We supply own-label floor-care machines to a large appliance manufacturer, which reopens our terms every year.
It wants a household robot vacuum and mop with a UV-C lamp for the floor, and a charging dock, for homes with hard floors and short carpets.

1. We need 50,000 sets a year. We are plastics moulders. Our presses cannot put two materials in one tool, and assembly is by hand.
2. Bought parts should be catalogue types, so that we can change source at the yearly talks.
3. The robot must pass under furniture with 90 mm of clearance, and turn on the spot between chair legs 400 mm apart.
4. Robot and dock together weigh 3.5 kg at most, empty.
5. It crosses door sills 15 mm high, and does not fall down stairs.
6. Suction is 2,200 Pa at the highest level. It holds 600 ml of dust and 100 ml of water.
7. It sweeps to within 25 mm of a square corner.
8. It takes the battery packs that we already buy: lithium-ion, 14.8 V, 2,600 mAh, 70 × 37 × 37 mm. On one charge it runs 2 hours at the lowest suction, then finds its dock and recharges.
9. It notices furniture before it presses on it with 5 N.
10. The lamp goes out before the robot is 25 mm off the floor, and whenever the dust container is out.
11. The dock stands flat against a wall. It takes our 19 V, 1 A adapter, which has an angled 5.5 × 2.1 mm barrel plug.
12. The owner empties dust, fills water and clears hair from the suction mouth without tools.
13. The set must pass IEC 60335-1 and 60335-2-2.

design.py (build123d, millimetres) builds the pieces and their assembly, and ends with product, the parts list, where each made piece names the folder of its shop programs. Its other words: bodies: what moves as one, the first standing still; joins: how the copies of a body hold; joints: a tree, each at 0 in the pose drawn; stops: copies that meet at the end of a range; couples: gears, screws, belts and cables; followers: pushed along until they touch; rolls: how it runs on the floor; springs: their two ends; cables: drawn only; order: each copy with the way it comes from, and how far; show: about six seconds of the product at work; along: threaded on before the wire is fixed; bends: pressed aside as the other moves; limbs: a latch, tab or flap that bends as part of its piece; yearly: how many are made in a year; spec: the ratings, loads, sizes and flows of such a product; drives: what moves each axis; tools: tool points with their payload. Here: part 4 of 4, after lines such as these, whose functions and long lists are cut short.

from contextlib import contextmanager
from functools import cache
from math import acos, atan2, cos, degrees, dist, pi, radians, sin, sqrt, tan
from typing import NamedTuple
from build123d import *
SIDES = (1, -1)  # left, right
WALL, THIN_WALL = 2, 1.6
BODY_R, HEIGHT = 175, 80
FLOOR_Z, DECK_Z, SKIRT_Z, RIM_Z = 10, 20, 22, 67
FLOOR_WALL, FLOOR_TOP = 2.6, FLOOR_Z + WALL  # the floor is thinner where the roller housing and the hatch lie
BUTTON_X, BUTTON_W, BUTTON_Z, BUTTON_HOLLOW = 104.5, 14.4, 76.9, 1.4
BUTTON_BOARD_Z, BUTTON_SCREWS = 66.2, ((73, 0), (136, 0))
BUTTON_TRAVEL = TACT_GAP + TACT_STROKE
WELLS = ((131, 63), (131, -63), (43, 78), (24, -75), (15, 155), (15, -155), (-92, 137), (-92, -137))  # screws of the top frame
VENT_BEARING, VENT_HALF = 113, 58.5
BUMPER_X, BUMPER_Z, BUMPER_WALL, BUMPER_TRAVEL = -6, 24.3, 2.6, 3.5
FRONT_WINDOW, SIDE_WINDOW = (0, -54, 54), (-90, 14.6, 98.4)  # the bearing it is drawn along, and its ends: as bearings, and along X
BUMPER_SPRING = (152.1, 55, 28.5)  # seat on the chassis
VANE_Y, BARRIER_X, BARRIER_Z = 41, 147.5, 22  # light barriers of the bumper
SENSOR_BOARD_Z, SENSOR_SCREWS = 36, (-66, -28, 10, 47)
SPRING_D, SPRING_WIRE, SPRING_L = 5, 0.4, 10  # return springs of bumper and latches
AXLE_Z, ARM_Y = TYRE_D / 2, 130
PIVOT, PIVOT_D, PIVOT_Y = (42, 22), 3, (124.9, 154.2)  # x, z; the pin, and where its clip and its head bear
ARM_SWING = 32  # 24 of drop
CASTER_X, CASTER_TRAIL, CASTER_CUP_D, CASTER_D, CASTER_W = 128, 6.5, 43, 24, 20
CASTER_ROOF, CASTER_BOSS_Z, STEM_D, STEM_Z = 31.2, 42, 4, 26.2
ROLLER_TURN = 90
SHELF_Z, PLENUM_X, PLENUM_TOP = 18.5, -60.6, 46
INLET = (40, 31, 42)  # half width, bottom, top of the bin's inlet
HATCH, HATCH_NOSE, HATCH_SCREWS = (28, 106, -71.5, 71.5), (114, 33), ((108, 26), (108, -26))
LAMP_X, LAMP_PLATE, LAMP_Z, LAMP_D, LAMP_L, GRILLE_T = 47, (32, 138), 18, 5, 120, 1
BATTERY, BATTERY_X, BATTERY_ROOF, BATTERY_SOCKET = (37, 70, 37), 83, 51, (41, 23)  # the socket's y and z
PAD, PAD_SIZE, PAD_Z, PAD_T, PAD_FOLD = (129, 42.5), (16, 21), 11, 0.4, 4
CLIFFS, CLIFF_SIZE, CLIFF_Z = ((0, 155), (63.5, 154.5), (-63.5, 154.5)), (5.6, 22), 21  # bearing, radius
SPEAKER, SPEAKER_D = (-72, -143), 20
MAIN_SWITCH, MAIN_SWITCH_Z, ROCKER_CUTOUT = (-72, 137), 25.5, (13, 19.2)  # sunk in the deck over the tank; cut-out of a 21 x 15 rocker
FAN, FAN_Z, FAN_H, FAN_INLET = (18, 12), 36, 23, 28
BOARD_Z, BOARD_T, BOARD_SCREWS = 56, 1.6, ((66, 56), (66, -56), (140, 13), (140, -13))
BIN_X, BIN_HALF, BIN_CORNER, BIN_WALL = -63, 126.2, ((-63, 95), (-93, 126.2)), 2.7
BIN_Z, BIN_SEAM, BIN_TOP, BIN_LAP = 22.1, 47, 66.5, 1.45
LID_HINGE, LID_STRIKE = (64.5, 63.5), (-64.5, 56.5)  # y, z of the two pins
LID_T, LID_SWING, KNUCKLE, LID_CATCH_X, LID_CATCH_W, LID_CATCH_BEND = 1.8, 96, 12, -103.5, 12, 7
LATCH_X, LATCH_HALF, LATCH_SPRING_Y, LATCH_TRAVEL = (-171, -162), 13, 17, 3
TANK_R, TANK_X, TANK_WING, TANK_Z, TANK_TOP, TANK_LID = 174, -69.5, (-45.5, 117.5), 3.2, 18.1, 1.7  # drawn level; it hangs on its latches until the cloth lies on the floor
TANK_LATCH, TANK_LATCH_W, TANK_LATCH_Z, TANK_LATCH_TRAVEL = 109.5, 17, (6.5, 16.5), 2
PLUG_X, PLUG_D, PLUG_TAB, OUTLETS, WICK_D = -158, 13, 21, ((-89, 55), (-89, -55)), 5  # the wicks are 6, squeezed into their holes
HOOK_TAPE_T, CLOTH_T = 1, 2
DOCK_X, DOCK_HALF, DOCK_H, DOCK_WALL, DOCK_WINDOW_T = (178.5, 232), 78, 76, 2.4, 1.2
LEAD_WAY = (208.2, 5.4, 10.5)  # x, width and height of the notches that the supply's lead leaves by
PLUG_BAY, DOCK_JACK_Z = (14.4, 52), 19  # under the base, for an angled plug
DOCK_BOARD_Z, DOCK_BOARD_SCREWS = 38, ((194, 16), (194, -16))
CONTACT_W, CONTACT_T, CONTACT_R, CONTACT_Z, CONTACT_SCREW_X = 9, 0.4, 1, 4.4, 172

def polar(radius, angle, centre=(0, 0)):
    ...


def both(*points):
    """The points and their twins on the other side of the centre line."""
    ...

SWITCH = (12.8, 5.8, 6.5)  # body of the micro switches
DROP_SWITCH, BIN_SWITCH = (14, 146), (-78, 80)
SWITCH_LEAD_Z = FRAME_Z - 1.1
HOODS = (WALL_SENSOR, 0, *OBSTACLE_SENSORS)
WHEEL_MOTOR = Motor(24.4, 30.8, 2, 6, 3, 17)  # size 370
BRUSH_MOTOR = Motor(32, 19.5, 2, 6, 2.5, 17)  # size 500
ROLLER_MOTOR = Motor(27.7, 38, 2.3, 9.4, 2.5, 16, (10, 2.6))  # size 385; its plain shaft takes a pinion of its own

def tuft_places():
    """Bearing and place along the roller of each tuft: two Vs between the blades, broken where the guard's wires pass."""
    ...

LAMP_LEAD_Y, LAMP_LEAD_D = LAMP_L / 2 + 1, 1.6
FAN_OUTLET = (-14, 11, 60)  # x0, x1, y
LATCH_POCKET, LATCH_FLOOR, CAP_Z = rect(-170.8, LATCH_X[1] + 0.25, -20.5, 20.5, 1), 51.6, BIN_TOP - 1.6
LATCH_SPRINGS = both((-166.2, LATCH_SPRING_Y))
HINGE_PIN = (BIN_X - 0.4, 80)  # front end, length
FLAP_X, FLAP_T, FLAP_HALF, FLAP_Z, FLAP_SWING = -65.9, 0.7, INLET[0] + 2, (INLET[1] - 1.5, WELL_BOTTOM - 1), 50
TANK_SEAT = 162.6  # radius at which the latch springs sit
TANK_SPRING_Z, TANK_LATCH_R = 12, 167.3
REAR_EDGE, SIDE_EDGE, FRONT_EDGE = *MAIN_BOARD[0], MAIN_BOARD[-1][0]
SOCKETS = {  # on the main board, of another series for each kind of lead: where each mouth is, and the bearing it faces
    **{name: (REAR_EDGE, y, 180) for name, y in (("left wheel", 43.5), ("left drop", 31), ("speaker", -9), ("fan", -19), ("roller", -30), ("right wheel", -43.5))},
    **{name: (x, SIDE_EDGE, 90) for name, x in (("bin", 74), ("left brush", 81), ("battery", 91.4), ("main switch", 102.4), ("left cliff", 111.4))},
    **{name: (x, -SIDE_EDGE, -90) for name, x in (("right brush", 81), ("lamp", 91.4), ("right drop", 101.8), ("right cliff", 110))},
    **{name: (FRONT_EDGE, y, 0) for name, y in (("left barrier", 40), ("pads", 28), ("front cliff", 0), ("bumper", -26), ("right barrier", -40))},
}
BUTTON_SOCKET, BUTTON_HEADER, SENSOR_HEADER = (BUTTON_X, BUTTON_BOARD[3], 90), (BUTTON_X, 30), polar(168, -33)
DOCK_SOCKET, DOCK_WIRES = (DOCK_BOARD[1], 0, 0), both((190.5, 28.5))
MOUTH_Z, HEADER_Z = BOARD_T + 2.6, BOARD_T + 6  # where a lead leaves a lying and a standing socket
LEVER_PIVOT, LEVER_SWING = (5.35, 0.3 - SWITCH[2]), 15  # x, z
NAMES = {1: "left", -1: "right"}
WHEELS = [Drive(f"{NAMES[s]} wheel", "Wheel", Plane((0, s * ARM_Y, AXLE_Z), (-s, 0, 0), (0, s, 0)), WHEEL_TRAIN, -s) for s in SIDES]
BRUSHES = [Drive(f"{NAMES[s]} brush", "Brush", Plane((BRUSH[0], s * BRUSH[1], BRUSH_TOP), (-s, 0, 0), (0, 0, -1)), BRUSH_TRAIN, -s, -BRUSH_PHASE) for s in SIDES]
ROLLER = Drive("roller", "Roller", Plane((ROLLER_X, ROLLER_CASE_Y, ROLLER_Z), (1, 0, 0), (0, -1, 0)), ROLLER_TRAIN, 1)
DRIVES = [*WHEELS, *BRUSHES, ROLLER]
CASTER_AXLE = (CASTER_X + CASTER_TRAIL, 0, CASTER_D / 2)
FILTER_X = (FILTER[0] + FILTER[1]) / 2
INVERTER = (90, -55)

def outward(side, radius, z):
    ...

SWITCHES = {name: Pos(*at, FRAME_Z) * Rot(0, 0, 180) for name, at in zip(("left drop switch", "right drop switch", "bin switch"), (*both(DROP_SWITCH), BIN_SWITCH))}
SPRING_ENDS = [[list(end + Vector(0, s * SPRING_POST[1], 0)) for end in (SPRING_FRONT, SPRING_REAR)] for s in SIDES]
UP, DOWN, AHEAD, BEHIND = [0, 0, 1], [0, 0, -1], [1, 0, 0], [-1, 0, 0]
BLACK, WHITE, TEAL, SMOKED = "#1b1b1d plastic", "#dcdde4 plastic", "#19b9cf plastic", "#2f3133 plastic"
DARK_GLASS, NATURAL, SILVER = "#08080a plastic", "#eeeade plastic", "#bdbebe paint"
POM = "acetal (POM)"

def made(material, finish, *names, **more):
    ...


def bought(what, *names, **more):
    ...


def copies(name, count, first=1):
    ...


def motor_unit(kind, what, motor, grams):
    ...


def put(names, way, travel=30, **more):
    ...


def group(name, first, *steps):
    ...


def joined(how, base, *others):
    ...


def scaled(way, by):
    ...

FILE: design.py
class Unit:
    """The copies, bodies, joints, meshes and steps of one geared drive."""

    def __init__(self, drive):
        kind, train, index = drive.kind, drive.train, DRIVES.index(drive)
        n = [d for d in DRIVES if d.kind == kind].index(drive) + 1
        share = lambda name, count: copies(f"{kind} {name}", count, (n - 1) * count + 1)
        self.drive, self.name, self.n, self.out = drive, drive.name, n, list(drive.plane.z_dir)
        self.case, self.cover = f"{drive.name.capitalize()} case-1", f"{drive.name.capitalize()} cover-1"
        self.motor, self.rotor, self.shaft = f"{kind} motor-{n}", f"{kind} rotor-{n}", f"{kind} shaft gear-{n}"
        self.pinion, self.bush = f"Motor pinion-{index + 1}", f"Bush-{index + 1}"
        self.pins, self.motor_screws, self.cover_screws = share("gear pin", len(train.spans)), share("motor screw", 2), share("cover screw", len(train.screws))
        self.gears = copies("Cluster gear", len(train.spans), 1 + sum(len(d.train.spans) for d in DRIVES[:index]))
        if drive is ROLLER:
            self.gears[1], self.pinion = "Idler gear-1", "Roller pinion-1"
        self.shafts = [self.name, *[f"{self.name} gear {k + 1}" for k in range(len(self.gears))], f"{self.name} motor"]
        self.fixed = [self.case, self.cover, self.motor, self.bush, *self.pins, *self.motor_screws, *self.cover_screws]

    def bodies(self, *carried):
        return dict(zip(self.shafts, [[self.shaft, *carried], *[[gear] for gear in self.gears], [self.rotor, self.pinion]]))

    def joints(self, on):
        axis = [abs(v) for v in self.out]
        return [{"name": name, "type": "hinge", "on": on, "moves": name, "at": list(self.drive.at(at, 6).position), "axis": axis}
                for name, at in zip(self.shafts, self.drive.train.axes)]

    def couples(self):
        wheels = [self.shaft, *self.gears, self.pinion]
        return [{"follows": self.shafts[k + 1], "drive": self.shafts[k], "ratio": -slow / fast, "between": [wheels[k + 1], wheels[k]]}
                for k, (slow, fast) in enumerate(self.drive.train.meshes)]

    def joins(self):
        return [[self.pinion, self.rotor, "press"], [self.bush, self.cover if self.drive in BRUSHES else self.case, "press"]]

    def motor_steps(self):
        return [put([self.motor, self.rotor], scaled(self.out, -1)), put(self.motor_screws, self.out), put(self.pinion, self.out), put(self.pins, self.out)]

    def gear_steps(self):
        gears = [self.shaft, *self.gears] if self.drive is ROLLER else [*self.gears[::-1], self.shaft]
        return [put(gear, self.out) for gear in gears]


wheel_units, brush_units, roller_unit = [Unit(d) for d in WHEELS], [Unit(d) for d in BRUSHES], Unit(ROLLER)
units = [*wheel_units, *brush_units, roller_unit]
tufts = lambda unit: copies("Brush tuft", 3, 3 * unit.n - 2)
hook_tapes = ["Middle hook tape-1", *copies("Side hook tape", 2), *copies("Rim hook tape", 2)]
hoods = copies("Sensor hood", len(HOODS))
roller_tufts = copies("Roller tuft", len(tuft_places()))
roller_parts = ["Roller tube-1", "Roller sleeve-1", *roller_tufts, "Drive cap-1", "Idle cap-1", "Roller pin-1", "Bearing inner ring-1"]

pieces = {
    **made("PC-ABS V0", BLACK, "Chassis"),
    **made("ABS", WHITE, "Top frame", "Side wall", "Bumper"),
    **made("PC", WHITE, "Top panel", "Button"),
    **made("PC", "#3c3d40 plastic", "Button bezel"),
    **made("ABS", SILVER, "Rear rim", "Front rim"),
    **made("PC", DARK_GLASS, "Front window", "Side window", "Dock window"),
    **made("rubber EPDM", "#2c2c2e rubber", "Rub strip", "Scraper lip", "Inlet flap", "Fan mount", "Dock foot"),
    **made("ABS", BLACK, "Bumper retainer", "Hatch", "Roller housing", "Lip bar", "Duct", "Duct lid", "Wheel hub", "Dock shell", "Dock base", "Roller tube", "Sensor hood", "Beacon mask",
           *[f"{d.name.capitalize()} case" for d in DRIVES], *[f"{d.name.capitalize()} cover" for d in BRUSHES]),
    **made("PA6", BLACK, *[f"{d.name.capitalize()} cover" for d in (*WHEELS, ROLLER)]),  # the output gears' stubs run in them; all gears and stubs are greased
    **made(POM, NATURAL, "Cluster gear", "Idler gear", "Wheel shaft gear", "Brush shaft gear", "Roller shaft gear"),
    **made("PA6", NATURAL, "Motor pinion", "Roller pinion"),
    **made("TPE", "#3d3d3f rubber", "Tyre"),
    **made(POM, TEAL, "Caster cup", "Bin latch", "Bearing block"),
    **made("PA6", BLACK, "Caster roller"),
    **made("PA6", TEAL, "Brush hub"),
    **made("ABS", TEAL, "Guard", "Drive cap", "Idle cap", "Filter frame"),
    **made("rubber EPDM", "#19b9cf rubber", "Roller sleeve"),
    **made("ABS", "chrome", "Reflector"),
    **made("silicone", "#e6e6e6 rubber", "Lamp holder"),
    **made("silicone", "#178f9f rubber", "Fill plug"),
    **made("PC", SMOKED, "Bin", "Filter lid"),
    **made("ABS", SMOKED, "Bin cover", "Latch cap"),
    **made("ABS", "#1f2122 plastic", "Tank", "Tank lid"),
    **made(POM, "#3a3b3e plastic", "Tank latch"),
    **made("foam", "#303030 foam", "Inlet seal", "Outlet seal", "Fan seal", "Filter seal", "Button foam", "Battery pad", "Exhaust foam", "Foam filter"),
    **made("fabric", "#121212 fabric", "Middle hook tape", "Side hook tape", "Rim hook tape"),
    **made("fabric", "#9dbbdc fabric", "Mop cloth"),
    **made("fabric", "#e9e9ee fabric", "Cloth binding"),
    **made("stainless steel 304", "stainless steel", "Lamp grille", "Guard wire"),
    **made("steel DC01", "nickel", "Charging pad", set=True),
    **made("phosphor bronze", "nickel", "Dock contact", flexible=True),
    **made("cold-heading steel C10C", "zinc steel", "Caster stem"),
    **made("spring steel", "steel", "Wheel spring"),
    **made("stainless steel 304", "stainless steel", "Bumper spring", "Bin latch spring", "Tank latch spring", folder="return_spring"),
    **made("FR4", "green", "Main board", "Button board", "Sensor board", "Dock board"),
    **motor_unit("Wheel", "DC motor 370, 14.4 V 4 W, 5200 rpm, knurled shaft, with Hall encoder", WHEEL_MOTOR, (40, 17)),
    **motor_unit("Brush", "DC motor 500, 14.4 V 1.5 W, 4500 rpm, knurled shaft", BRUSH_MOTOR, (32, 13)),
    **motor_unit("Roller", "DC motor 385, 14.4 V 10 W, 9000 rpm, plain 2.3 shaft", ROLLER_MOTOR, (52, 23)),
    **{name: {"bought": "brushless suction fan motor 14.4 V 18 W, 2200 Pa, with driver", "material": "PBT-GF30", "finish": finish, "grams": grams}
       for name, finish, grams in (("Fan", NATURAL, 90), ("Impeller", BLACK, 30))},
    **bought("Li-ion pack 4 x 18650, 14.8 V 2600 mAh, with protection board, thermistor and socket", "Battery", material="PVC", finish="#2468c8 plastic", grams=200),
    **bought("cold-cathode UV-C tube 254 nm 2 W, 5 x 120, with 3 kV silicone leads", "UV lamp", material="glass", finish="clear", grams=4),
    **bought("cold-cathode lamp inverter 14.4 V 3 W", "Inverter", material="FR4", finish=BLACK, grams=12),
    **bought("speaker 20 mm 8 ohm 0.5 W", "Speaker", material="steel", finish="zinc steel", grams=4),
    **bought("infrared cliff sensor 3.3 V", "Cliff sensor", material="PC", finish=DARK_GLASS, grams=2),
    **bought("slotted light barrier 3.3 V", "Light barrier", material="PC", finish=BLACK, grams=1),
    **{name: {"bought": "micro switch with lever and side leads, 30 V 1 A", "material": material, "finish": finish, "grams": grams}
       for name, material, finish, grams in (("Micro switch", "PBT-GF30", BLACK, 0.9), ("Switch lever", "stainless steel 304", "stainless steel", 0.1))},
    **bought("tuft of nylon bristles", "Brush tuft", material="PA6", finish="#141414 plastic", grams=0.6, flexible=True),
    **bought("tuft of nylon bristles with its staple", "Roller tuft", material="PA6", finish="#141414 plastic", grams=0.07, flexible=True),
    **bought("pleated filter H13, 110 x 50 x 7", "HEPA filter", material="felt", finish="white", grams=6),
    **bought("nylon mesh 110 x 50", "Mesh filter", material="fabric", finish="white", grams=1),
    **bought("felt wick 6 x 6", "Wick", material="felt", finish="#505050 felt", grams=0.1),
    **bought("sintered bronze bush 8 x 11 x 5", "Bush", material="sintered bronze", finish="bronze", grams=1.5),
    **bought("BEARING 623", "Bearing inner ring", "Bearing outer ring"),
    **bought("ISO2338 2x16", "Wheel gear pin"),
    **bought("ISO2338 2x12", "Roller gear pin"),
    **bought("ground steel shaft 2 x 13", "Brush gear pin", material="steel", finish="steel", grams=0.3),
    **{name: {"bought": f"stainless shaft {d} x {length}, one end knurled", "material": "stainless steel 303", "finish": "stainless steel", "grams": round(d * d * length / 160, 1)}
       for name, d, length in (("Roller pin", 3, 10), ("Lid pin", 2, HINGE_PIN[1]))},
    **bought("clevis pin 3 x 32, grooved for a clip", "Pivot pin", material="stainless steel 303", finish="stainless steel", grams=1.9),
    **bought("stainless shaft 3 x 28", "Caster axle", material="stainless steel 303", finish="stainless steel", grams=1.6),
    **bought("DIN6799 3.2", "Caster clip"),
    **bought("DIN6799 2.3", "Pivot clip"),
    **bought("SWITCH rocker", "Main switch"),
    **bought("JACK 5.5x2.1", "Jack"),
    **bought("ISO4035 M8x1", "Jack nut"),
    **bought("ISO7045 M3x6", "Wheel motor screw"),  # the motors' screws come with a locking patch
    **bought("ISO7045 M2.5x5", "Brush motor screw", "Roller motor screw"),
    **bought("TAPPING 2.9x9.5", "Frame screw", "Main board screw", "Spring post screw", "Brush unit screw", "Housing screw", "Hatch screw", "Fan screw", "Duct screw", "Dock screw", "Dock board screw"),
    **bought("TAPPING 2.2x6.5", "Button board screw", "Sensor board screw", "Wheel screw", "Brush cover screw", "Brush screw", "Roller case screw", "Roller cover screw", "Reflector screw"),
    **bought("TAPPING 2.2x6.5", "Retainer screw", "Lip screw", "Wheel cover screw", finish="blackened steel"),
    **bought("ISO7045 M2x5", "Contact screw"),
    **bought("INSERT M2x3", "Contact insert"),
}

bodies = {
    "chassis": ["Chassis-1"],
    "bumper": ["Bumper-1", "Front rim-1", "Front window-1", "Side window-1", "Rub strip-1", "Bumper retainer-1", "Sensor board-1", *hoods, *copies("Retainer screw", 10), *copies("Sensor board screw", 4)],
    **{f"{u.name} arm": u.fixed for u in wheel_units},
    **{name: parts for u in wheel_units for name, parts in u.bodies(f"Wheel hub-{u.n}", f"Tyre-{u.n}", f"Wheel screw-{u.n}").items()},
    **{name: parts for u in brush_units for name, parts in u.bodies(f"Brush hub-{u.n}", f"Brush screw-{u.n}", *tufts(u)).items()},
    **roller_unit.bodies(*roller_parts),
    "fan": ["Impeller-1"],
    "button": ["Button-1"],
    **{name: [f"Switch lever-{k + 1}"] for k, name in enumerate(SWITCHES)},
    "caster": ["Caster cup-1", "Caster stem-1", "Caster clip-1", "Caster axle-1"],
    "caster roller": ["Caster roller-1"],
    "bin": ["Bin-1", "Bin cover-1", "Inlet flap-1", "Filter frame-1", "Mesh filter-1", "Foam filter-1", "HEPA filter-1", "Filter seal-1", *copies("Lid pin", 2), "Latch cap-1", *copies("Bin latch spring", 2)],
    "filter lid": ["Filter lid-1"],
    "bin latch": ["Bin latch-1"],
    "tank": ["Tank-1", "Tank lid-1", "Fill plug-1", *copies("Wick", 2), *hook_tapes, *copies("Tank latch spring", 2)],
    "cloth": ["Mop cloth-1", "Cloth binding-1"],
    **{f"{NAMES[s]} tank latch": [f"Tank latch-{k + 1}"] for k, s in enumerate(SIDES)},
    "dock": ["Dock shell-1", "Dock window-1", "Dock base-1", "Dock board-1", "Beacon mask-1", "Jack-1", "Jack nut-1", *copies("Dock foot", 4),
             *[copy for name in ("Dock screw", "Dock contact", "Contact insert", "Contact screw", "Dock board screw") for copy in copies(name, 2)]],
}


def joint(name, kind, on, at, axis, **more):
    return {"name": name, "type": kind, "on": on, "moves": name, "at": list(at), "axis": list(axis), **more}


BIN_PULL, DOCK_GAP = 150, 400
joints = [
    joint("dock", "slide", "chassis", (DOCK_X[0], 0, 0), AHEAD, range=[0, DOCK_GAP], loose=True),  # it stays behind as the robot backs off
    joint("bumper", "slide", "chassis", (BODY_R, 0, BUMPER_SPRING[2]), BEHIND, range=[0, BUMPER_TRAVEL]),  # a knock on one side also skews it by 0.6 degrees
    *[joint(f"{u.name} arm", "hinge", "chassis", (PIVOT[0], s * ARM_Y, PIVOT[1]), (0, -1, 0), range=[0, ARM_SWING], lifted=True) for u, s in zip(wheel_units, SIDES)],
    *[j for u in wheel_units for j in u.joints(f"{u.name} arm")],
    *[j for u in (*brush_units, roller_unit) for j in u.joints("chassis")],
    joint("fan", "hinge", "chassis", (*FAN, FAN_Z), UP),
    joint("button", "slide", "chassis", (BUTTON_X, 0, BUTTON_Z), DOWN, range=[0, BUTTON_TRAVEL], holds_by="hand"),  # its foam lifts it again; it rocks to either switch
    *[joint(name, "hinge", "chassis", (place * Pos(LEVER_PIVOT[0], 0, LEVER_PIVOT[1])).position, Plane(place).y_dir * -1, range=[0, LEVER_SWING]) for name, place in SWITCHES.items()],
    joint("caster", "hinge", "chassis", (CASTER_X, 0, CASTER_ROOF), UP),
    joint("caster roller", "hinge", "caster", CASTER_AXLE, (0, 1, 0)),
    joint("bin", "slide", "chassis", (BIN_X, 0, BIN_SEAM), BEHIND, range=[0, BIN_PULL], comes_out=True, after={"bin latch": LATCH_TRAVEL}),
    joint("bin latch", "slide", "bin", (LATCH_X[1], 0, CAP_Z), DOWN, range=[0, LATCH_TRAVEL]),
    joint("filter lid", "hinge", "bin", (FILTER_X, *LID_HINGE), BEHIND, range=[0, LID_SWING], holds_by=["Filter lid-1", "Lid pin-2"],
          after={"bin latch": LATCH_TRAVEL, "bin": BIN_PULL, "lid catch": LID_CATCH_BEND}),
    joint("tank", "slide", "chassis", (TANK_X, 0, DECK_Z), DOWN, range=[0, 30], comes_out=True, lifted=True,
          after={f"{name} tank latch": TANK_LATCH_TRAVEL for name in NAMES.values()}),
    joint("cloth", "slide", "tank", (-120, 0, CLOTH_T), BEHIND, range=[0, 110], loose=True),  # it sticks to the hook tapes and is peeled off
    *[joint(f"{NAMES[s]} tank latch", "slide", "tank", outward(s, TANK_R, TANK_SPRING_Z), outward(s, -1, 0), range=[0, TANK_LATCH_TRAVEL]) for s in SIDES],
]

joins = [
    *joined("weld", "Top frame-1", *copies("Side wall", 2), "Rear rim-1"),
    *joined("glue", "Top frame-1", "Top panel-1", "Button foam-1", *copies("Micro switch", 3)),
    *joined("glue", "Top panel-1", "Button bezel-1"),
    *joined("glue", "Bumper-1", "Front window-1", "Side window-1", "Rub strip-1"),
    *joined("weld", "Bumper-1", "Front rim-1"),
    *joined("glue", "Sensor board-1", *hoods),
    *joined("snap", "Chassis-1", "Main switch-1"),
    *joined("stake", "Chassis-1", *copies("Charging pad", 2)),  # their tabs are folded over
    *joined("glue", "Chassis-1", "Speaker-1", *copies("Cliff sensor", 3), *copies("Light barrier", 2)),
    *[join for u in units for join in u.joins()],
    *[[f"Tyre-{u.n}", f"Wheel hub-{u.n}", "press"] for u in wheel_units],  # stretched 2% over the crown
    *[join for u in brush_units for join in joined("glue", f"Brush hub-{u.n}", *tufts(u))],  # a brush maker moulds the hub over them
    *joined("glue", "Roller tube-1", "Roller sleeve-1", "Drive cap-1", "Idle cap-1"),
    *joined("press", "Roller tube-1", *roller_tufts),
    *joined("press", "Roller pin-1", "Idle cap-1", "Bearing inner ring-1"),
    *joined("press", "Bearing block-1", "Bearing outer ring-1"),
    *joined("snap", "Roller housing-1", "Guard-1"),
    *joined("press", "Caster cup-1", "Caster stem-1"),
    *joined("snap", "Caster cup-1", "Caster axle-1"),
    *joined("press", "UV lamp-1", *copies("Lamp holder", 2)),
    *joined("glue", "Hatch-1", "Inverter-1"),
    *joined("glue", "Battery-1", "Battery pad-1"),
    *joined("glue", "Fan-1", "Fan seal-1", "Exhaust foam-1"),
    *joined("weld", "Duct-1", "Duct lid-1"),
    *joined("glue", "Duct-1", "Outlet seal-1"),
    *joined("glue", "Roller housing-1", "Inlet seal-1"),
    *joined("snap", "Bin cover-1", "Bin-1"),
    *joined("press", "Bin cover-1", *copies("Lid pin", 2)),
    *joined("weld", "Bin cover-1", "Latch cap-1"),
    *joined("glue", "Bin cover-1", "Inlet flap-1"),
    *joined("glue", "Filter frame-1", "HEPA filter-1", "Filter seal-1"),
    *joined("weld", "Tank-1", "Tank lid-1"),
    *joined("press", "Tank-1", "Fill plug-1", *copies("Wick", 2)),
    *joined("glue", "Tank-1", *hook_tapes),
    *joined("sew", "Mop cloth-1", "Cloth binding-1"),
    *joined("glue", "Dock shell-1", "Dock window-1"),
    *joined("press", "Dock shell-1", *copies("Contact insert", 2)),  # their knurls are melted in
    *joined("glue", "Dock base-1", *copies("Dock foot", 4)),
]

LEFT, RIGHT = [0, 1, 0], [0, -1, 0]
pressed_latches = {f"Tank latch-{k + 1}": list(outward(s, -TANK_LATCH_TRAVEL + 0.3, 0)) for k, s in enumerate(SIDES)}
tuft_pairs = {bearing: [name for name, place in zip(roller_tufts, tuft_places()) if place[0] == bearing] for bearing, _ in tuft_places()}
robot_steps = [
    put(copies("Charging pad", 2), DOWN), put(copies("Cliff sensor", 3), UP), put(copies("Light barrier", 2), UP), put("Speaker-1", UP), put("Main switch-1", DOWN),
    group("caster roller", "Caster roller-1", put("Caster axle-1", LEFT, 40)),

    group("caster", "Caster cup-1", put("Caster stem-1", DOWN, 50), put("@caster roller", DOWN)),
    put("@caster", DOWN, 50), put("Caster clip-1", BEHIND, 8),
    *[step for u in brush_units for step in (
        group(u.name, u.case, *u.motor_steps(), *u.gear_steps(), put(u.bush, DOWN), put(u.cover, DOWN), put(u.cover_screws, DOWN)),
        put(f"@{u.name}", UP, 70))],
    put(copies("Brush unit screw", 4), UP, 60),
    group("roller", "Roller tube-1", put("Roller sleeve-1", LEFT, 160),
          *[put(pair, Plane.XZ.from_local_coords(polar(1, bearing + ROLLER_TURN))) for bearing, pair in tuft_pairs.items()],
          put("Drive cap-1", RIGHT), put("Idle cap-1", LEFT), put("Roller pin-1", LEFT), put(["Bearing inner ring-1", "Bearing outer ring-1"], LEFT), put("Bearing block-1", LEFT)),
    group("roller drive", roller_unit.case, put(roller_unit.bush, RIGHT), *roller_unit.motor_steps()),
    group("roller unit", "Roller housing-1", put("Inlet seal-1", BEHIND), put("@roller", DOWN, 60), put("@roller drive", RIGHT, 60), put(copies("Roller case screw", 2), RIGHT),
          *roller_unit.gear_steps(), put(roller_unit.cover, RIGHT), put(roller_unit.cover_screws, RIGHT)),
    put("@roller unit", UP, 80), put(copies("Housing screw", 3), UP, 60),
    *[step for u in wheel_units for inward in [scaled(u.out, -1)] for step in (
        group(u.name, u.case, put(u.bush, inward), *u.motor_steps(), *u.gear_steps(), put(u.cover, u.out), put(u.cover_screws, u.out),
              put(f"Wheel hub-{u.n}", inward, 50), put(f"Tyre-{u.n}", inward, 50), put(f"Wheel screw-{u.n}", inward)),
        put(f"@{u.name}", UP, 80), put(f"Pivot pin-{u.n}", u.out, 50), put(f"Pivot clip-{u.n}", AHEAD, 8))],
    put(copies("Wheel spring", 2), UP), put(copies("Spring post screw", 2), UP),
    put(copies("Fan mount", 3), UP),
    put(["Fan-1", "Impeller-1"], UP, 50), put(copies("Fan screw", 3), UP, 50), put("Fan seal-1", UP), put("Exhaust foam-1", UP, 40),
    group("duct", "Duct-1", put("Duct lid-1", UP), put("Outlet seal-1", BEHIND)),
    put("@duct", UP), put(copies("Duct screw", 2), UP),
    put("Main board-1", UP), put(copies("Main board screw", 4), UP),
    group("filter", "Filter frame-1", put("HEPA filter-1", DOWN), put("Foam filter-1", DOWN), put("Mesh filter-1", DOWN), put("Filter seal-1", DOWN)),
    group("bin", "Bin cover-1", put("Inlet flap-1", DOWN), put(copies("Bin latch spring", 2), UP), put("Bin latch-1", UP), put("Latch cap-1", UP),
          put("@filter", UP), put("Filter lid-1", UP), put(copies("Lid pin", 2), AHEAD, 90), put("Bin-1", DOWN, 40)),
    put("@bin", BEHIND, BIN_PULL),
    group("top", "Top frame-1", put([*copies("Micro switch", 3), *copies("Switch lever", 3)], DOWN, 60), put("Button board-1", DOWN), put(copies("Button board screw", 2), DOWN),
          *[put(f"Side wall-{k + 1}", [*polar(1, s * VENT_BEARING), 0]) for k, s in enumerate(SIDES)],
          put("Rear rim-1", UP), put("Button foam-1", UP), put("Button-1", UP), put("Top panel-1", UP), put("Button bezel-1", UP)),
    put("@top", UP, 70), put(copies("Frame screw", len(WELLS)), DOWN, 60),
    put(copies("Bumper spring", 2), AHEAD),
    group("sensors", "Sensor board-1", put(hoods, UP)),
    group("bumper", "Bumper-1", put("Front window-1", AHEAD), put("Side window-1", [*polar(1, SIDE_WINDOW[0]), 0]), put("Rub strip-1", DOWN),
          {"put": ["@sensors"], "path": [[-3, 1, 0], [0, 0, 40]]}, put(copies("Sensor board screw", 4), UP, 40), put("Front rim-1", UP)),
    {"put": ["@bumper"], "path": [[3, 0, 0], [0, 0, 2.8], [200, 0, 0]]},
    put("Bumper retainer-1", DOWN), put(copies("Retainer screw", 10), DOWN),
    group("battery", "Battery-1", put("Battery pad-1", UP)), put("@battery", DOWN, 60),
    group("lamp", "UV lamp-1", put("Lamp holder-1", RIGHT), put("Lamp holder-2", LEFT)),
    group("hatch", "Hatch-1", put("Lamp grille-1", UP), put("@lamp", UP), put("Reflector-1", UP), put(copies("Reflector screw", 2), UP), put("Inverter-1", UP)),
    put("@hatch", (1, 0, -0.15), turn={"at": [HATCH[0], 0, FLOOR_TOP], "axis": LEFT, "angle": 15}, path=[[4, 0, -1], [0, 0, -50]]), put(copies("Hatch screw", 2), DOWN),
]
order = [
    *[step for step in robot_steps if "group" in step],
    group("robot", "Chassis-1", *[step for step in robot_steps if "put" in step]),
    group("cloth", "Mop cloth-1", put("Cloth binding-1", UP)),
    group("mop", "Tank-1", put(copies("Tank latch spring", 2), UP), *[put(f"Tank latch-{k + 1}", outward(s, 1, 0)) for k, s in enumerate(SIDES)],
          put("Tank lid-1", UP, aside=pressed_latches), put(copies("Wick", 2), DOWN), put("Fill plug-1", DOWN), put(hook_tapes, DOWN), put("@cloth", DOWN)),
    {"put": ["@mop"]}, put("@robot", UP, aside=pressed_latches),
    group("guard", "Guard-1", put("Scraper lip-1", UP), {"put": copies("Guard wire", 2), "path": [[-3.2, 0, 0], [0, 0, 30]]}, put("Lip bar-1", UP), put(copies("Lip screw", 4), DOWN)),
    put("@guard", DOWN),
    *[step for u in brush_units for step in (group(f"{u.name} arms", f"Brush hub-{u.n}", put(tufts(u), UP)), put(f"@{u.name} arms", DOWN))],
    put(copies("Brush screw", 2), DOWN),
    group("dock base", "Dock base-1", put(copies("Dock foot", 4), DOWN), put("Jack-1", DOWN), put("Jack nut-1", UP), put(copies("Dock contact", 2), UP),
          put("Dock board-1", UP), put("Beacon mask-1", UP), put(copies("Dock board screw", 2), UP)),
    group("dock", "Dock shell-1", put("Dock window-1", BEHIND, 40), put(copies("Contact insert", 2), DOWN), put("@dock base", DOWN, 60),
          put([*copies("Dock screw", 2), *copies("Contact screw", 2)], DOWN, 60)),
    put("@dock", AHEAD, 120),
]


def lead(d, colour, *corners, on="chassis", last=None):
    """A cable through corners, each rounded to a little over three diameters; last is its end on a body that moves."""
    points = [Vector(corner) for corner in corners]
    ways = [(b - a).normalized() for a, b in zip(points, points[1:])]
    through = [(points[0], ways[0])]
    for corner, before, after in zip(points[1:], ways, ways[1:]):
        setback = 3.35 * d * tan(radians(before.get_angle(after)) / 2)
        through += [(corner - before * setback, before), (corner + after * setback, after)]
    through.append((points[-1], ways[-1]))
    through = [[on, list(point), list(way)] for k, (point, way) in enumerate(through) if k == 0 or (point - through[k - 1][0]).length > 0.5]
    return {"d": d, "finish": f"{colour} rubber", "through": through + [last] * bool(last)}


def wires(d, colours, *corners, on="chassis", last=None):
    """Single wires side by side at the sockets' pitch, along one way."""
    points, sideways = [Vector(corner) for corner in corners], []
    for a, b in zip(points, points[1:]):
        across_leg = Vector(0, 0, 1).cross(b - a)
        sideways.append(across_leg.normalized() if across_leg.length > 0.01 else None)
    hand = 1
    for k, side in enumerate(sideways):  # up or down and back, the wires keep their sides
        if k and side and hand * side.dot(sideways[k - 1]) < -0.5:
            hand = -hand
        sideways[k] = side * hand if side else sideways[k - 1]
    mitres = [(a + b) / (1 + a.dot(b)) for a, b in zip(sideways[:1] + sideways, sideways + sideways[-1:])]
    return [lead(d, colour, *[point + mitre * aside for point, mitre in zip(points, mitres)], on=on, last=last and [last[0], list(Vector(last[1]) + mitres[-1] * aside), last[2]])
            for colour, aside in zip(colours, range(1 - len(colours), len(colours), 2))]


def plug(name, reach, pin=0):
    """The first leg of a lead, straight out of its socket on the main board."""
    x, y, bearing = SOCKETS[name]
    at = polar(pin, bearing + 90, (x, y))
    return (*at, BOARD_Z + MOUTH_Z), (*polar(reach, bearing, at), BOARD_Z + MOUTH_Z)


def terminals(drive):
    motor = drive.train.motor
    return sorted(tuple((drive.motor * Pos(0, s * 8.25, -motor.length - 2)).position) for s in SIDES)


POLES, HIGH_LANE, LOW_LANE, LAMP_LANE = ((-1, "red"), (1, "black")), 69.2, 43, 25.5  # heights at which leads run
LAMP_LOOP = ((SOCKETS["lamp"][0], -60, LOW_LANE), (118, -60, LOW_LANE), (118, -48, LOW_LANE))  # 50 of slack, for the hatch to come off
# The leads to the top and to the bumper lie in loops: they are plugged in with the top 120 above its seat, and the bumper 100 ahead of it.
DROP_LOOPS = {1: (*plug("left drop", 9), (49, 58, HIGH_LANE), (81, 58, HIGH_LANE), (81, 95, HIGH_LANE)),
              -1: (*plug("right drop", 9), (125, -73, HIGH_LANE), (125, -95, HIGH_LANE))}
BIN_LOOP = (*plug("bin", 7), (58, 71, HIGH_LANE), (20, 71, HIGH_LANE), (20, 48, HIGH_LANE), (-12, 48, HIGH_LANE), (-12, 92, HIGH_LANE), (-45, 92, HIGH_LANE), (-45, 71, HIGH_LANE))
BUTTON_LOOP = tuple((x, y, HIGH_LANE) for x, y in (BUTTON_HEADER, (BUTTON_X, 43), (64, 43), (64, 21), (BUTTON_X, 21)))
BUMPER_LOOP = tuple((x, y, 50.5) for x, y in ((154, -26), (112, -26), (112, -48), (143, -48), (143, -76)))


def side_leads(s, wheel, brush):
    name, (cliff_bearing, cliff_r) = NAMES[s], CLIFFS[1]
    socket = (wheel.motor * Pos(9.25, 0, -WHEEL_MOTOR.length - 7)).position
    cliff, bay_x = polar(cliff_r, s * cliff_bearing), SOCKETS["battery"][0]
    into_bay = (bay_x, s * 72.3, LOW_LANE), (bay_x, s * 48, LOW_LANE)
    return [
        *wires(1.4, ("red", "black", "grey"), *plug(f"{name} wheel", 12), (33, s * 60, socket.Z), (33, s * 74.5, socket.Z), last=[f"{name} wheel arm", list(socket), [0, s, 0]]),
        *[lead(1.2, colour, *plug(f"{name} brush", 5, -s * pin), (x, y - s * 7, z), (x, y, z)) for (pin, colour), (x, y, z) in zip(POLES, terminals(brush))],
        *wires(1.2, ("blue", "blue"), *DROP_LOOPS[s], (45, s * 95, HIGH_LANE), (DROP_SWITCH[0], s * 95, SWITCH_LEAD_Z), (DROP_SWITCH[0], s * (DROP_SWITCH[1] - SWITCH[1] / 2), SWITCH_LEAD_Z)),
        lead(1.8, "white", *plug(f"{name} cliff", 26), (*cliff, 50), (*cliff, CLIFF_Z + 9)),
        lead(1.8, "white", *plug(f"{name} barrier", 6.5), (152.5, s * 40, 48), (BARRIER_X, s * 45, 39), (BARRIER_X, s * 45, BARRIER_Z + 10)),
        *(wires(1.7, ("red", "black", "white"), *plug("battery", 8.3), *into_bay, (bay_x, 48, BATTERY_SOCKET[1]), (bay_x, *BATTERY_SOCKET)) if s > 0 else
          wires(1.2, ("red", "black"), *plug("lamp", 8.3), into_bay[0], *LAMP_LOOP, (bay_x, -48, LOW_LANE), (bay_x, -48, FLOOR_TOP + 12))),
    ]


# Rails: 14.8 V from the pack through a 5 A fuse and the main switch (red wires), 3 A with everything at full power; 3.3 V 0.4 A from a step-down converter, which that rail or the dock feeds, through a diode each;
#   19 V 0.9 A from a 1 A adapter over the dock's jack, its contacts and the pads to a charger chip (0.8 A, 16.8 V), which runs on that alone; 5 V 0.05 A in the dock.
# Wheel motors (held to 0.33 A, which is 0.35 N m at the wheel): a DRV8870 each; red and black wires. Their encoders: the grey four-core leads.
# Side brush motors (0.4 A peak) and roller motor (2.5 A peak): a low-side MOSFET, a diode and a shunt each, by which a stall is cut off; red and black wires.
# Fan (1.3 A): its own driver, with speed and tachometer lines; four wires.
# Lamp inverter (0.2 A): a MOSFET, in series with both drop switches and the bin switch (blue wires), which the controller reads too. Lamp: white 3 kV leads.
# Cliff sensors and light barriers: inputs of the controller; white three-core leads. Speaker: a class D amplifier; green wires.
# Obstacle, wall, beacon and magnet sensors: the sensor board's own controller; four wires to the bumper.
# Start and dock buttons: five wires from the button board; either one stops all drives, and the main switch cuts them. There are no brakes.
# At the lowest suction it runs 2.3 hours, on 16.7 W in all: fan 2, roller 5.7 at 600 rpm, wheels 3.5, side brushes 1.5, lamp 3, boards 1. At the highest it runs 50 minutes.
cables = [
    *[cable for s, wheel, brush in zip(SIDES, WHEELS, BRUSHES) for cable in side_leads(s, wheel, brush)],
    *[lead(1.4, colour, *plug("roller", 13, pin), (x, y + 9, z), (x, y, z)) for (pin, colour), (x, y, z) in zip(POLES, terminals(ROLLER))],
    *wires(1.3, ("red", "black", "blue", "yellow"), *plug("fan", 10), (33, -29, 47), (FAN[0] + 1.5, -29, 43), (FAN[0] + 1.5, -19.9, 43)),
    *wires(1.2, ("green", "green"), *plug("speaker", 8), (42, -30, HIGH_LANE), (-42, -90, HIGH_LANE), (SPEAKER[0], SPEAKER[1] + 7.5, 45), (SPEAKER[0], SPEAKER[1] + 7.5, SKIRT_Z + 3)),
    *[lead(1.7, "red", *plug("main switch", 12 - 1.5 * s, 2 * s), (55, 85 - 1.5 * s, 65), (-42, 101 - 1.5 * s, 65), (MAIN_SWITCH[0], y, 56), (MAIN_SWITCH[0], y, MAIN_SWITCH_Z + 17))
      for s in SIDES for y in [MAIN_SWITCH[1] - 3.5 * s]],
    *wires(1.2, ("blue", "blue"), *BIN_LOOP, (BIN_SWITCH[0], 71, SWITCH_LEAD_Z), (BIN_SWITCH[0], BIN_SWITCH[1] - SWITCH[1] / 2, SWITCH_LEAD_Z)),
    lead(1.8, "white", *plug("front cliff", CLIFFS[0][1] - FRONT_EDGE), (CLIFFS[0][1], 0, CLIFF_Z + 9)),
    *wires(1.2, ("red", "black", "white", "yellow"), *plug("bumper", 8), *BUMPER_LOOP, last=["bumper", [*SENSOR_HEADER, SENSOR_BOARD_Z + HEADER_Z], DOWN]),
    *wires(1.2, ("red", "black", "white", "yellow", "green"), (*BUTTON_HEADER, BOARD_Z + HEADER_Z), *BUTTON_LOOP, (*BUTTON_SOCKET[:2], BUTTON_BOARD_Z + MOUTH_Z)),
    lead(1.2, "red", *plug("pads", 5, 1), (151, 29, 49), (PAD[0], 34, 38), (PAD[0], 34, PAD_Z + WALL + PAD_T)),
    lead(1.2, "black", *plug("pads", 5, -1), (151, 27, 49), (148, -28, 47), (PAD[0], -34, 38), (PAD[0], -34, PAD_Z + WALL + PAD_T)),
    lead(LAMP_LEAD_D, "white", (LAMP_X, -LAMP_LEAD_Y, LAMP_Z), (INVERTER[0] - 10, -LAMP_LEAD_Y, LAMP_Z)),
    lead(LAMP_LEAD_D, "white", (LAMP_X, LAMP_LEAD_Y, LAMP_Z), (77, LAMP_LEAD_Y, LAMP_Z), (77, 48, LAMP_LANE), (61, 40, LAMP_LANE), (61, -46, LAMP_LANE), (72, -55, 22), (INVERTER[0] - 10, -55, 22)),
    *wires(1.4, ("red", "black"), *[(x, 0, z) for x, z in ((DOCK_SOCKET[0], DOCK_BOARD_Z + MOUTH_Z), (222, DOCK_BOARD_Z + MOUTH_Z), (222, DOCK_JACK_Z + 11), (LEAD_WAY[0] + 3.2, DOCK_JACK_Z + 11))], on="dock"),
    *[lead(1.2, colour, (x, y, DOCK_BOARD_Z), (x, y, 26), (x, tail, 16), (x, tail, CONTACT_Z + 1), (CONTACT_SCREW_X + 9, tail, CONTACT_Z + 1), on="dock")
      for (x, y), (_, tail), (_, colour) in zip(DOCK_WIRES, both(PAD), POLES)],
]

ROLL = 300
product = {
    "name": "Robot vacuum and mop with UV-C lamp and charging dock",
    "yearly": 50000,
    "pieces": pieces,
    "bodies": bodies,
    "joins": joins,
    "joints": joints,
    "couples": [couple for u in units for couple in u.couples()],
    "stops": [
        *[{"joint": "bumper", "at": at, "between": ["Bumper retainer-1", "Chassis-1"]} for at in (0, BUMPER_TRAVEL)],
        *[{"joint": f"{u.name} arm", "at": at, "between": [u.cover, other]} for u in wheel_units for at, other in ((0, "Top frame-1"), (ARM_SWING, "Chassis-1"))],
        *[{"joint": "bin latch", "at": at, "between": ["Bin latch-1", other]} for at, other in ((0, "Latch cap-1"), (LATCH_TRAVEL, "Bin cover-1"))],
        *[{"joint": f"{NAMES[s]} tank latch", "at": at, "between": [f"Tank latch-{k + 1}", "Tank lid-1"]} for k, s in enumerate(SIDES) for at in (0, TANK_LATCH_TRAVEL)],
        *[{"joint": "button", "at": at, "between": ["Button-1", other]} for at, other in ((0, "Button bezel-1"), (BUTTON_TRAVEL, "Top frame-1"))],
        *[{"joint": "filter lid", "at": at, "between": ["Filter lid-1", "Bin cover-1"]} for at in (0, LID_SWING)],
    ],
    "followers": [{"joint": name, "between": [f"Switch lever-{k + 1}", other], "toward": 1} for k, (name, other) in enumerate(zip(SWITCHES, [*[u.cover for u in wheel_units], "Bin cover-1"]))],
    "limbs": [
        {"name": "lid catch", "of": "Filter lid-1", "box": [[LID_CATCH_X - LID_CATCH_W, LID_STRIKE[0], BIN_SEAM], [LID_CATCH_X + LID_CATCH_W, LID_STRIKE[0] + 3, BIN_TOP - LID_T - 0.2]],
         "at": [LID_CATCH_X, LID_STRIKE[0] + 1.9, BIN_TOP - LID_T], "axis": AHEAD, "range": [0, LID_CATCH_BEND]},
        {"name": "inlet flap", "of": "Inlet flap-1", "box": [[FLAP_X - 2, FLAP_Z[0] - 1, -1], [FLAP_X + 1, FLAP_Z[1] - 1, 2 * FLAP_HALF + 1]],
         "at": [FLAP_X - FLAP_T / 2, 0, FLAP_Z[1] - 1], "axis": LEFT, "range": [0, FLAP_SWING]},
    ],
    "bends": [["Button foam-1", "Button-1"]],
    "springs": [
        *[{"copy": f"Wheel spring-{u.n}", "from": [f"{u.name} arm", front], "to": ["chassis", rear]} for u, (front, rear) in zip(wheel_units, SPRING_ENDS)],
        *[{"copy": f"Bumper spring-{k + 1}", "from": ["chassis", [x, y, BUMPER_SPRING[2]]], "to": ["bumper", [x + SPRING_L, y, BUMPER_SPRING[2]]]} for k, (x, y) in enumerate(both(BUMPER_SPRING[:2]))],
        *[{"copy": f"Bin latch spring-{k + 1}", "from": ["bin", [*at, LATCH_FLOOR]], "to": ["bin latch", [*at, LATCH_FLOOR + SPRING_L]]} for k, at in enumerate(LATCH_SPRINGS)],
        *[{"copy": f"Tank latch spring-{k + 1}", "from": ["tank", outward(s, TANK_SEAT, TANK_SPRING_Z)],
           "to": [f"{NAMES[s]} tank latch", outward(s, TANK_SEAT + SPRING_L, TANK_SPRING_Z)]} for k, s in enumerate(SIDES)],
    ],
    "rolls": {"along": AHEAD, "wheels": [*[[u.name, f"Tyre-{u.n}"] for u in wheel_units], ["caster roller", "Caster roller-1"]]},
    "drives": [
        *[{"joint": u.name, "by": [u.motor, u.rotor], "rated": 0.1, "peak": 0.35, "speed": 400} for u in wheel_units],
        *[{"joint": u.name, "by": [u.motor, u.rotor], "rated": 0.03, "peak": 0.1, "speed": 960} for u in brush_units],
        {"joint": "roller", "by": [roller_unit.motor, roller_unit.rotor], "rated": 0.045, "peak": 0.15, "speed": 7200},
        {"joint": "fan", "by": ["Fan-1", "Impeller-1"], "rated": 0.007, "peak": 0.015, "speed": 96000},
    ],
    "tools": [{"on": "Bin-1", "at": [FILTER_X, 0, 35], "payload_kg": 0.15},  # 600 ml of dust
              {"on": "Tank-1", "at": [FILTER_X, 0, TANK_SPRING_Z], "payload_kg": 0.1}],  # 100 ml of water
    "cables": cables,
    "order": order,
    "show": [
        {"move": {"roll": -ROLL, "dock": ROLL}, "seconds": 1.6},
        {"move": {"inlet flap": FLAP_SWING, "fan": 360}, "seconds": 0.2},
        {"light": True, "move": {"roll": -40, "dock": 40, "left brush": -1080, "right brush": 1080, "roller": 2160, "fan": 3600}, "seconds": 2.2, "steady": True},
        {"move": {"bumper": BUMPER_TRAVEL, "inlet flap": 0}, "seconds": 0.3},
        {"move": {"bumper": 0, "bin latch": LATCH_TRAVEL}, "seconds": 0.3},
        {"move": {"bin": BIN_PULL}, "seconds": 0.7},
        {"move": {"lid catch": LID_CATCH_BEND}, "seconds": 0.1},
        {"move": {"filter lid": LID_SWING}, "seconds": 0.6},
    ],
    "spec": {"size": [None, None, HEIGHT], "grams": 3140, "volts": 14.8, "watts": 16.7, "run_hours": 2,  # 3 kg, and 140 g for the dock as drawn
             "flows": [{"of": "air", "bar": 0.022, "in": [PLENUM_X + 4, 0, (INLET[1] + INLET[2]) / 2], "out": [0, FAN_OUTLET[2] - 3, FAN_Z + FAN_H / 2],
                        "open": {"inlet flap": FLAP_SWING}, "bore": 6},  # sucked through mesh, foam and pleats
                       {"of": "water", "bar": 0.001, "in": [PLUG_X, 0, TANK_TOP - 4], "out": [*OUTLETS[0], TANK_TOP - 4], "bore": 2}]},  # it seeps through the wicks
}
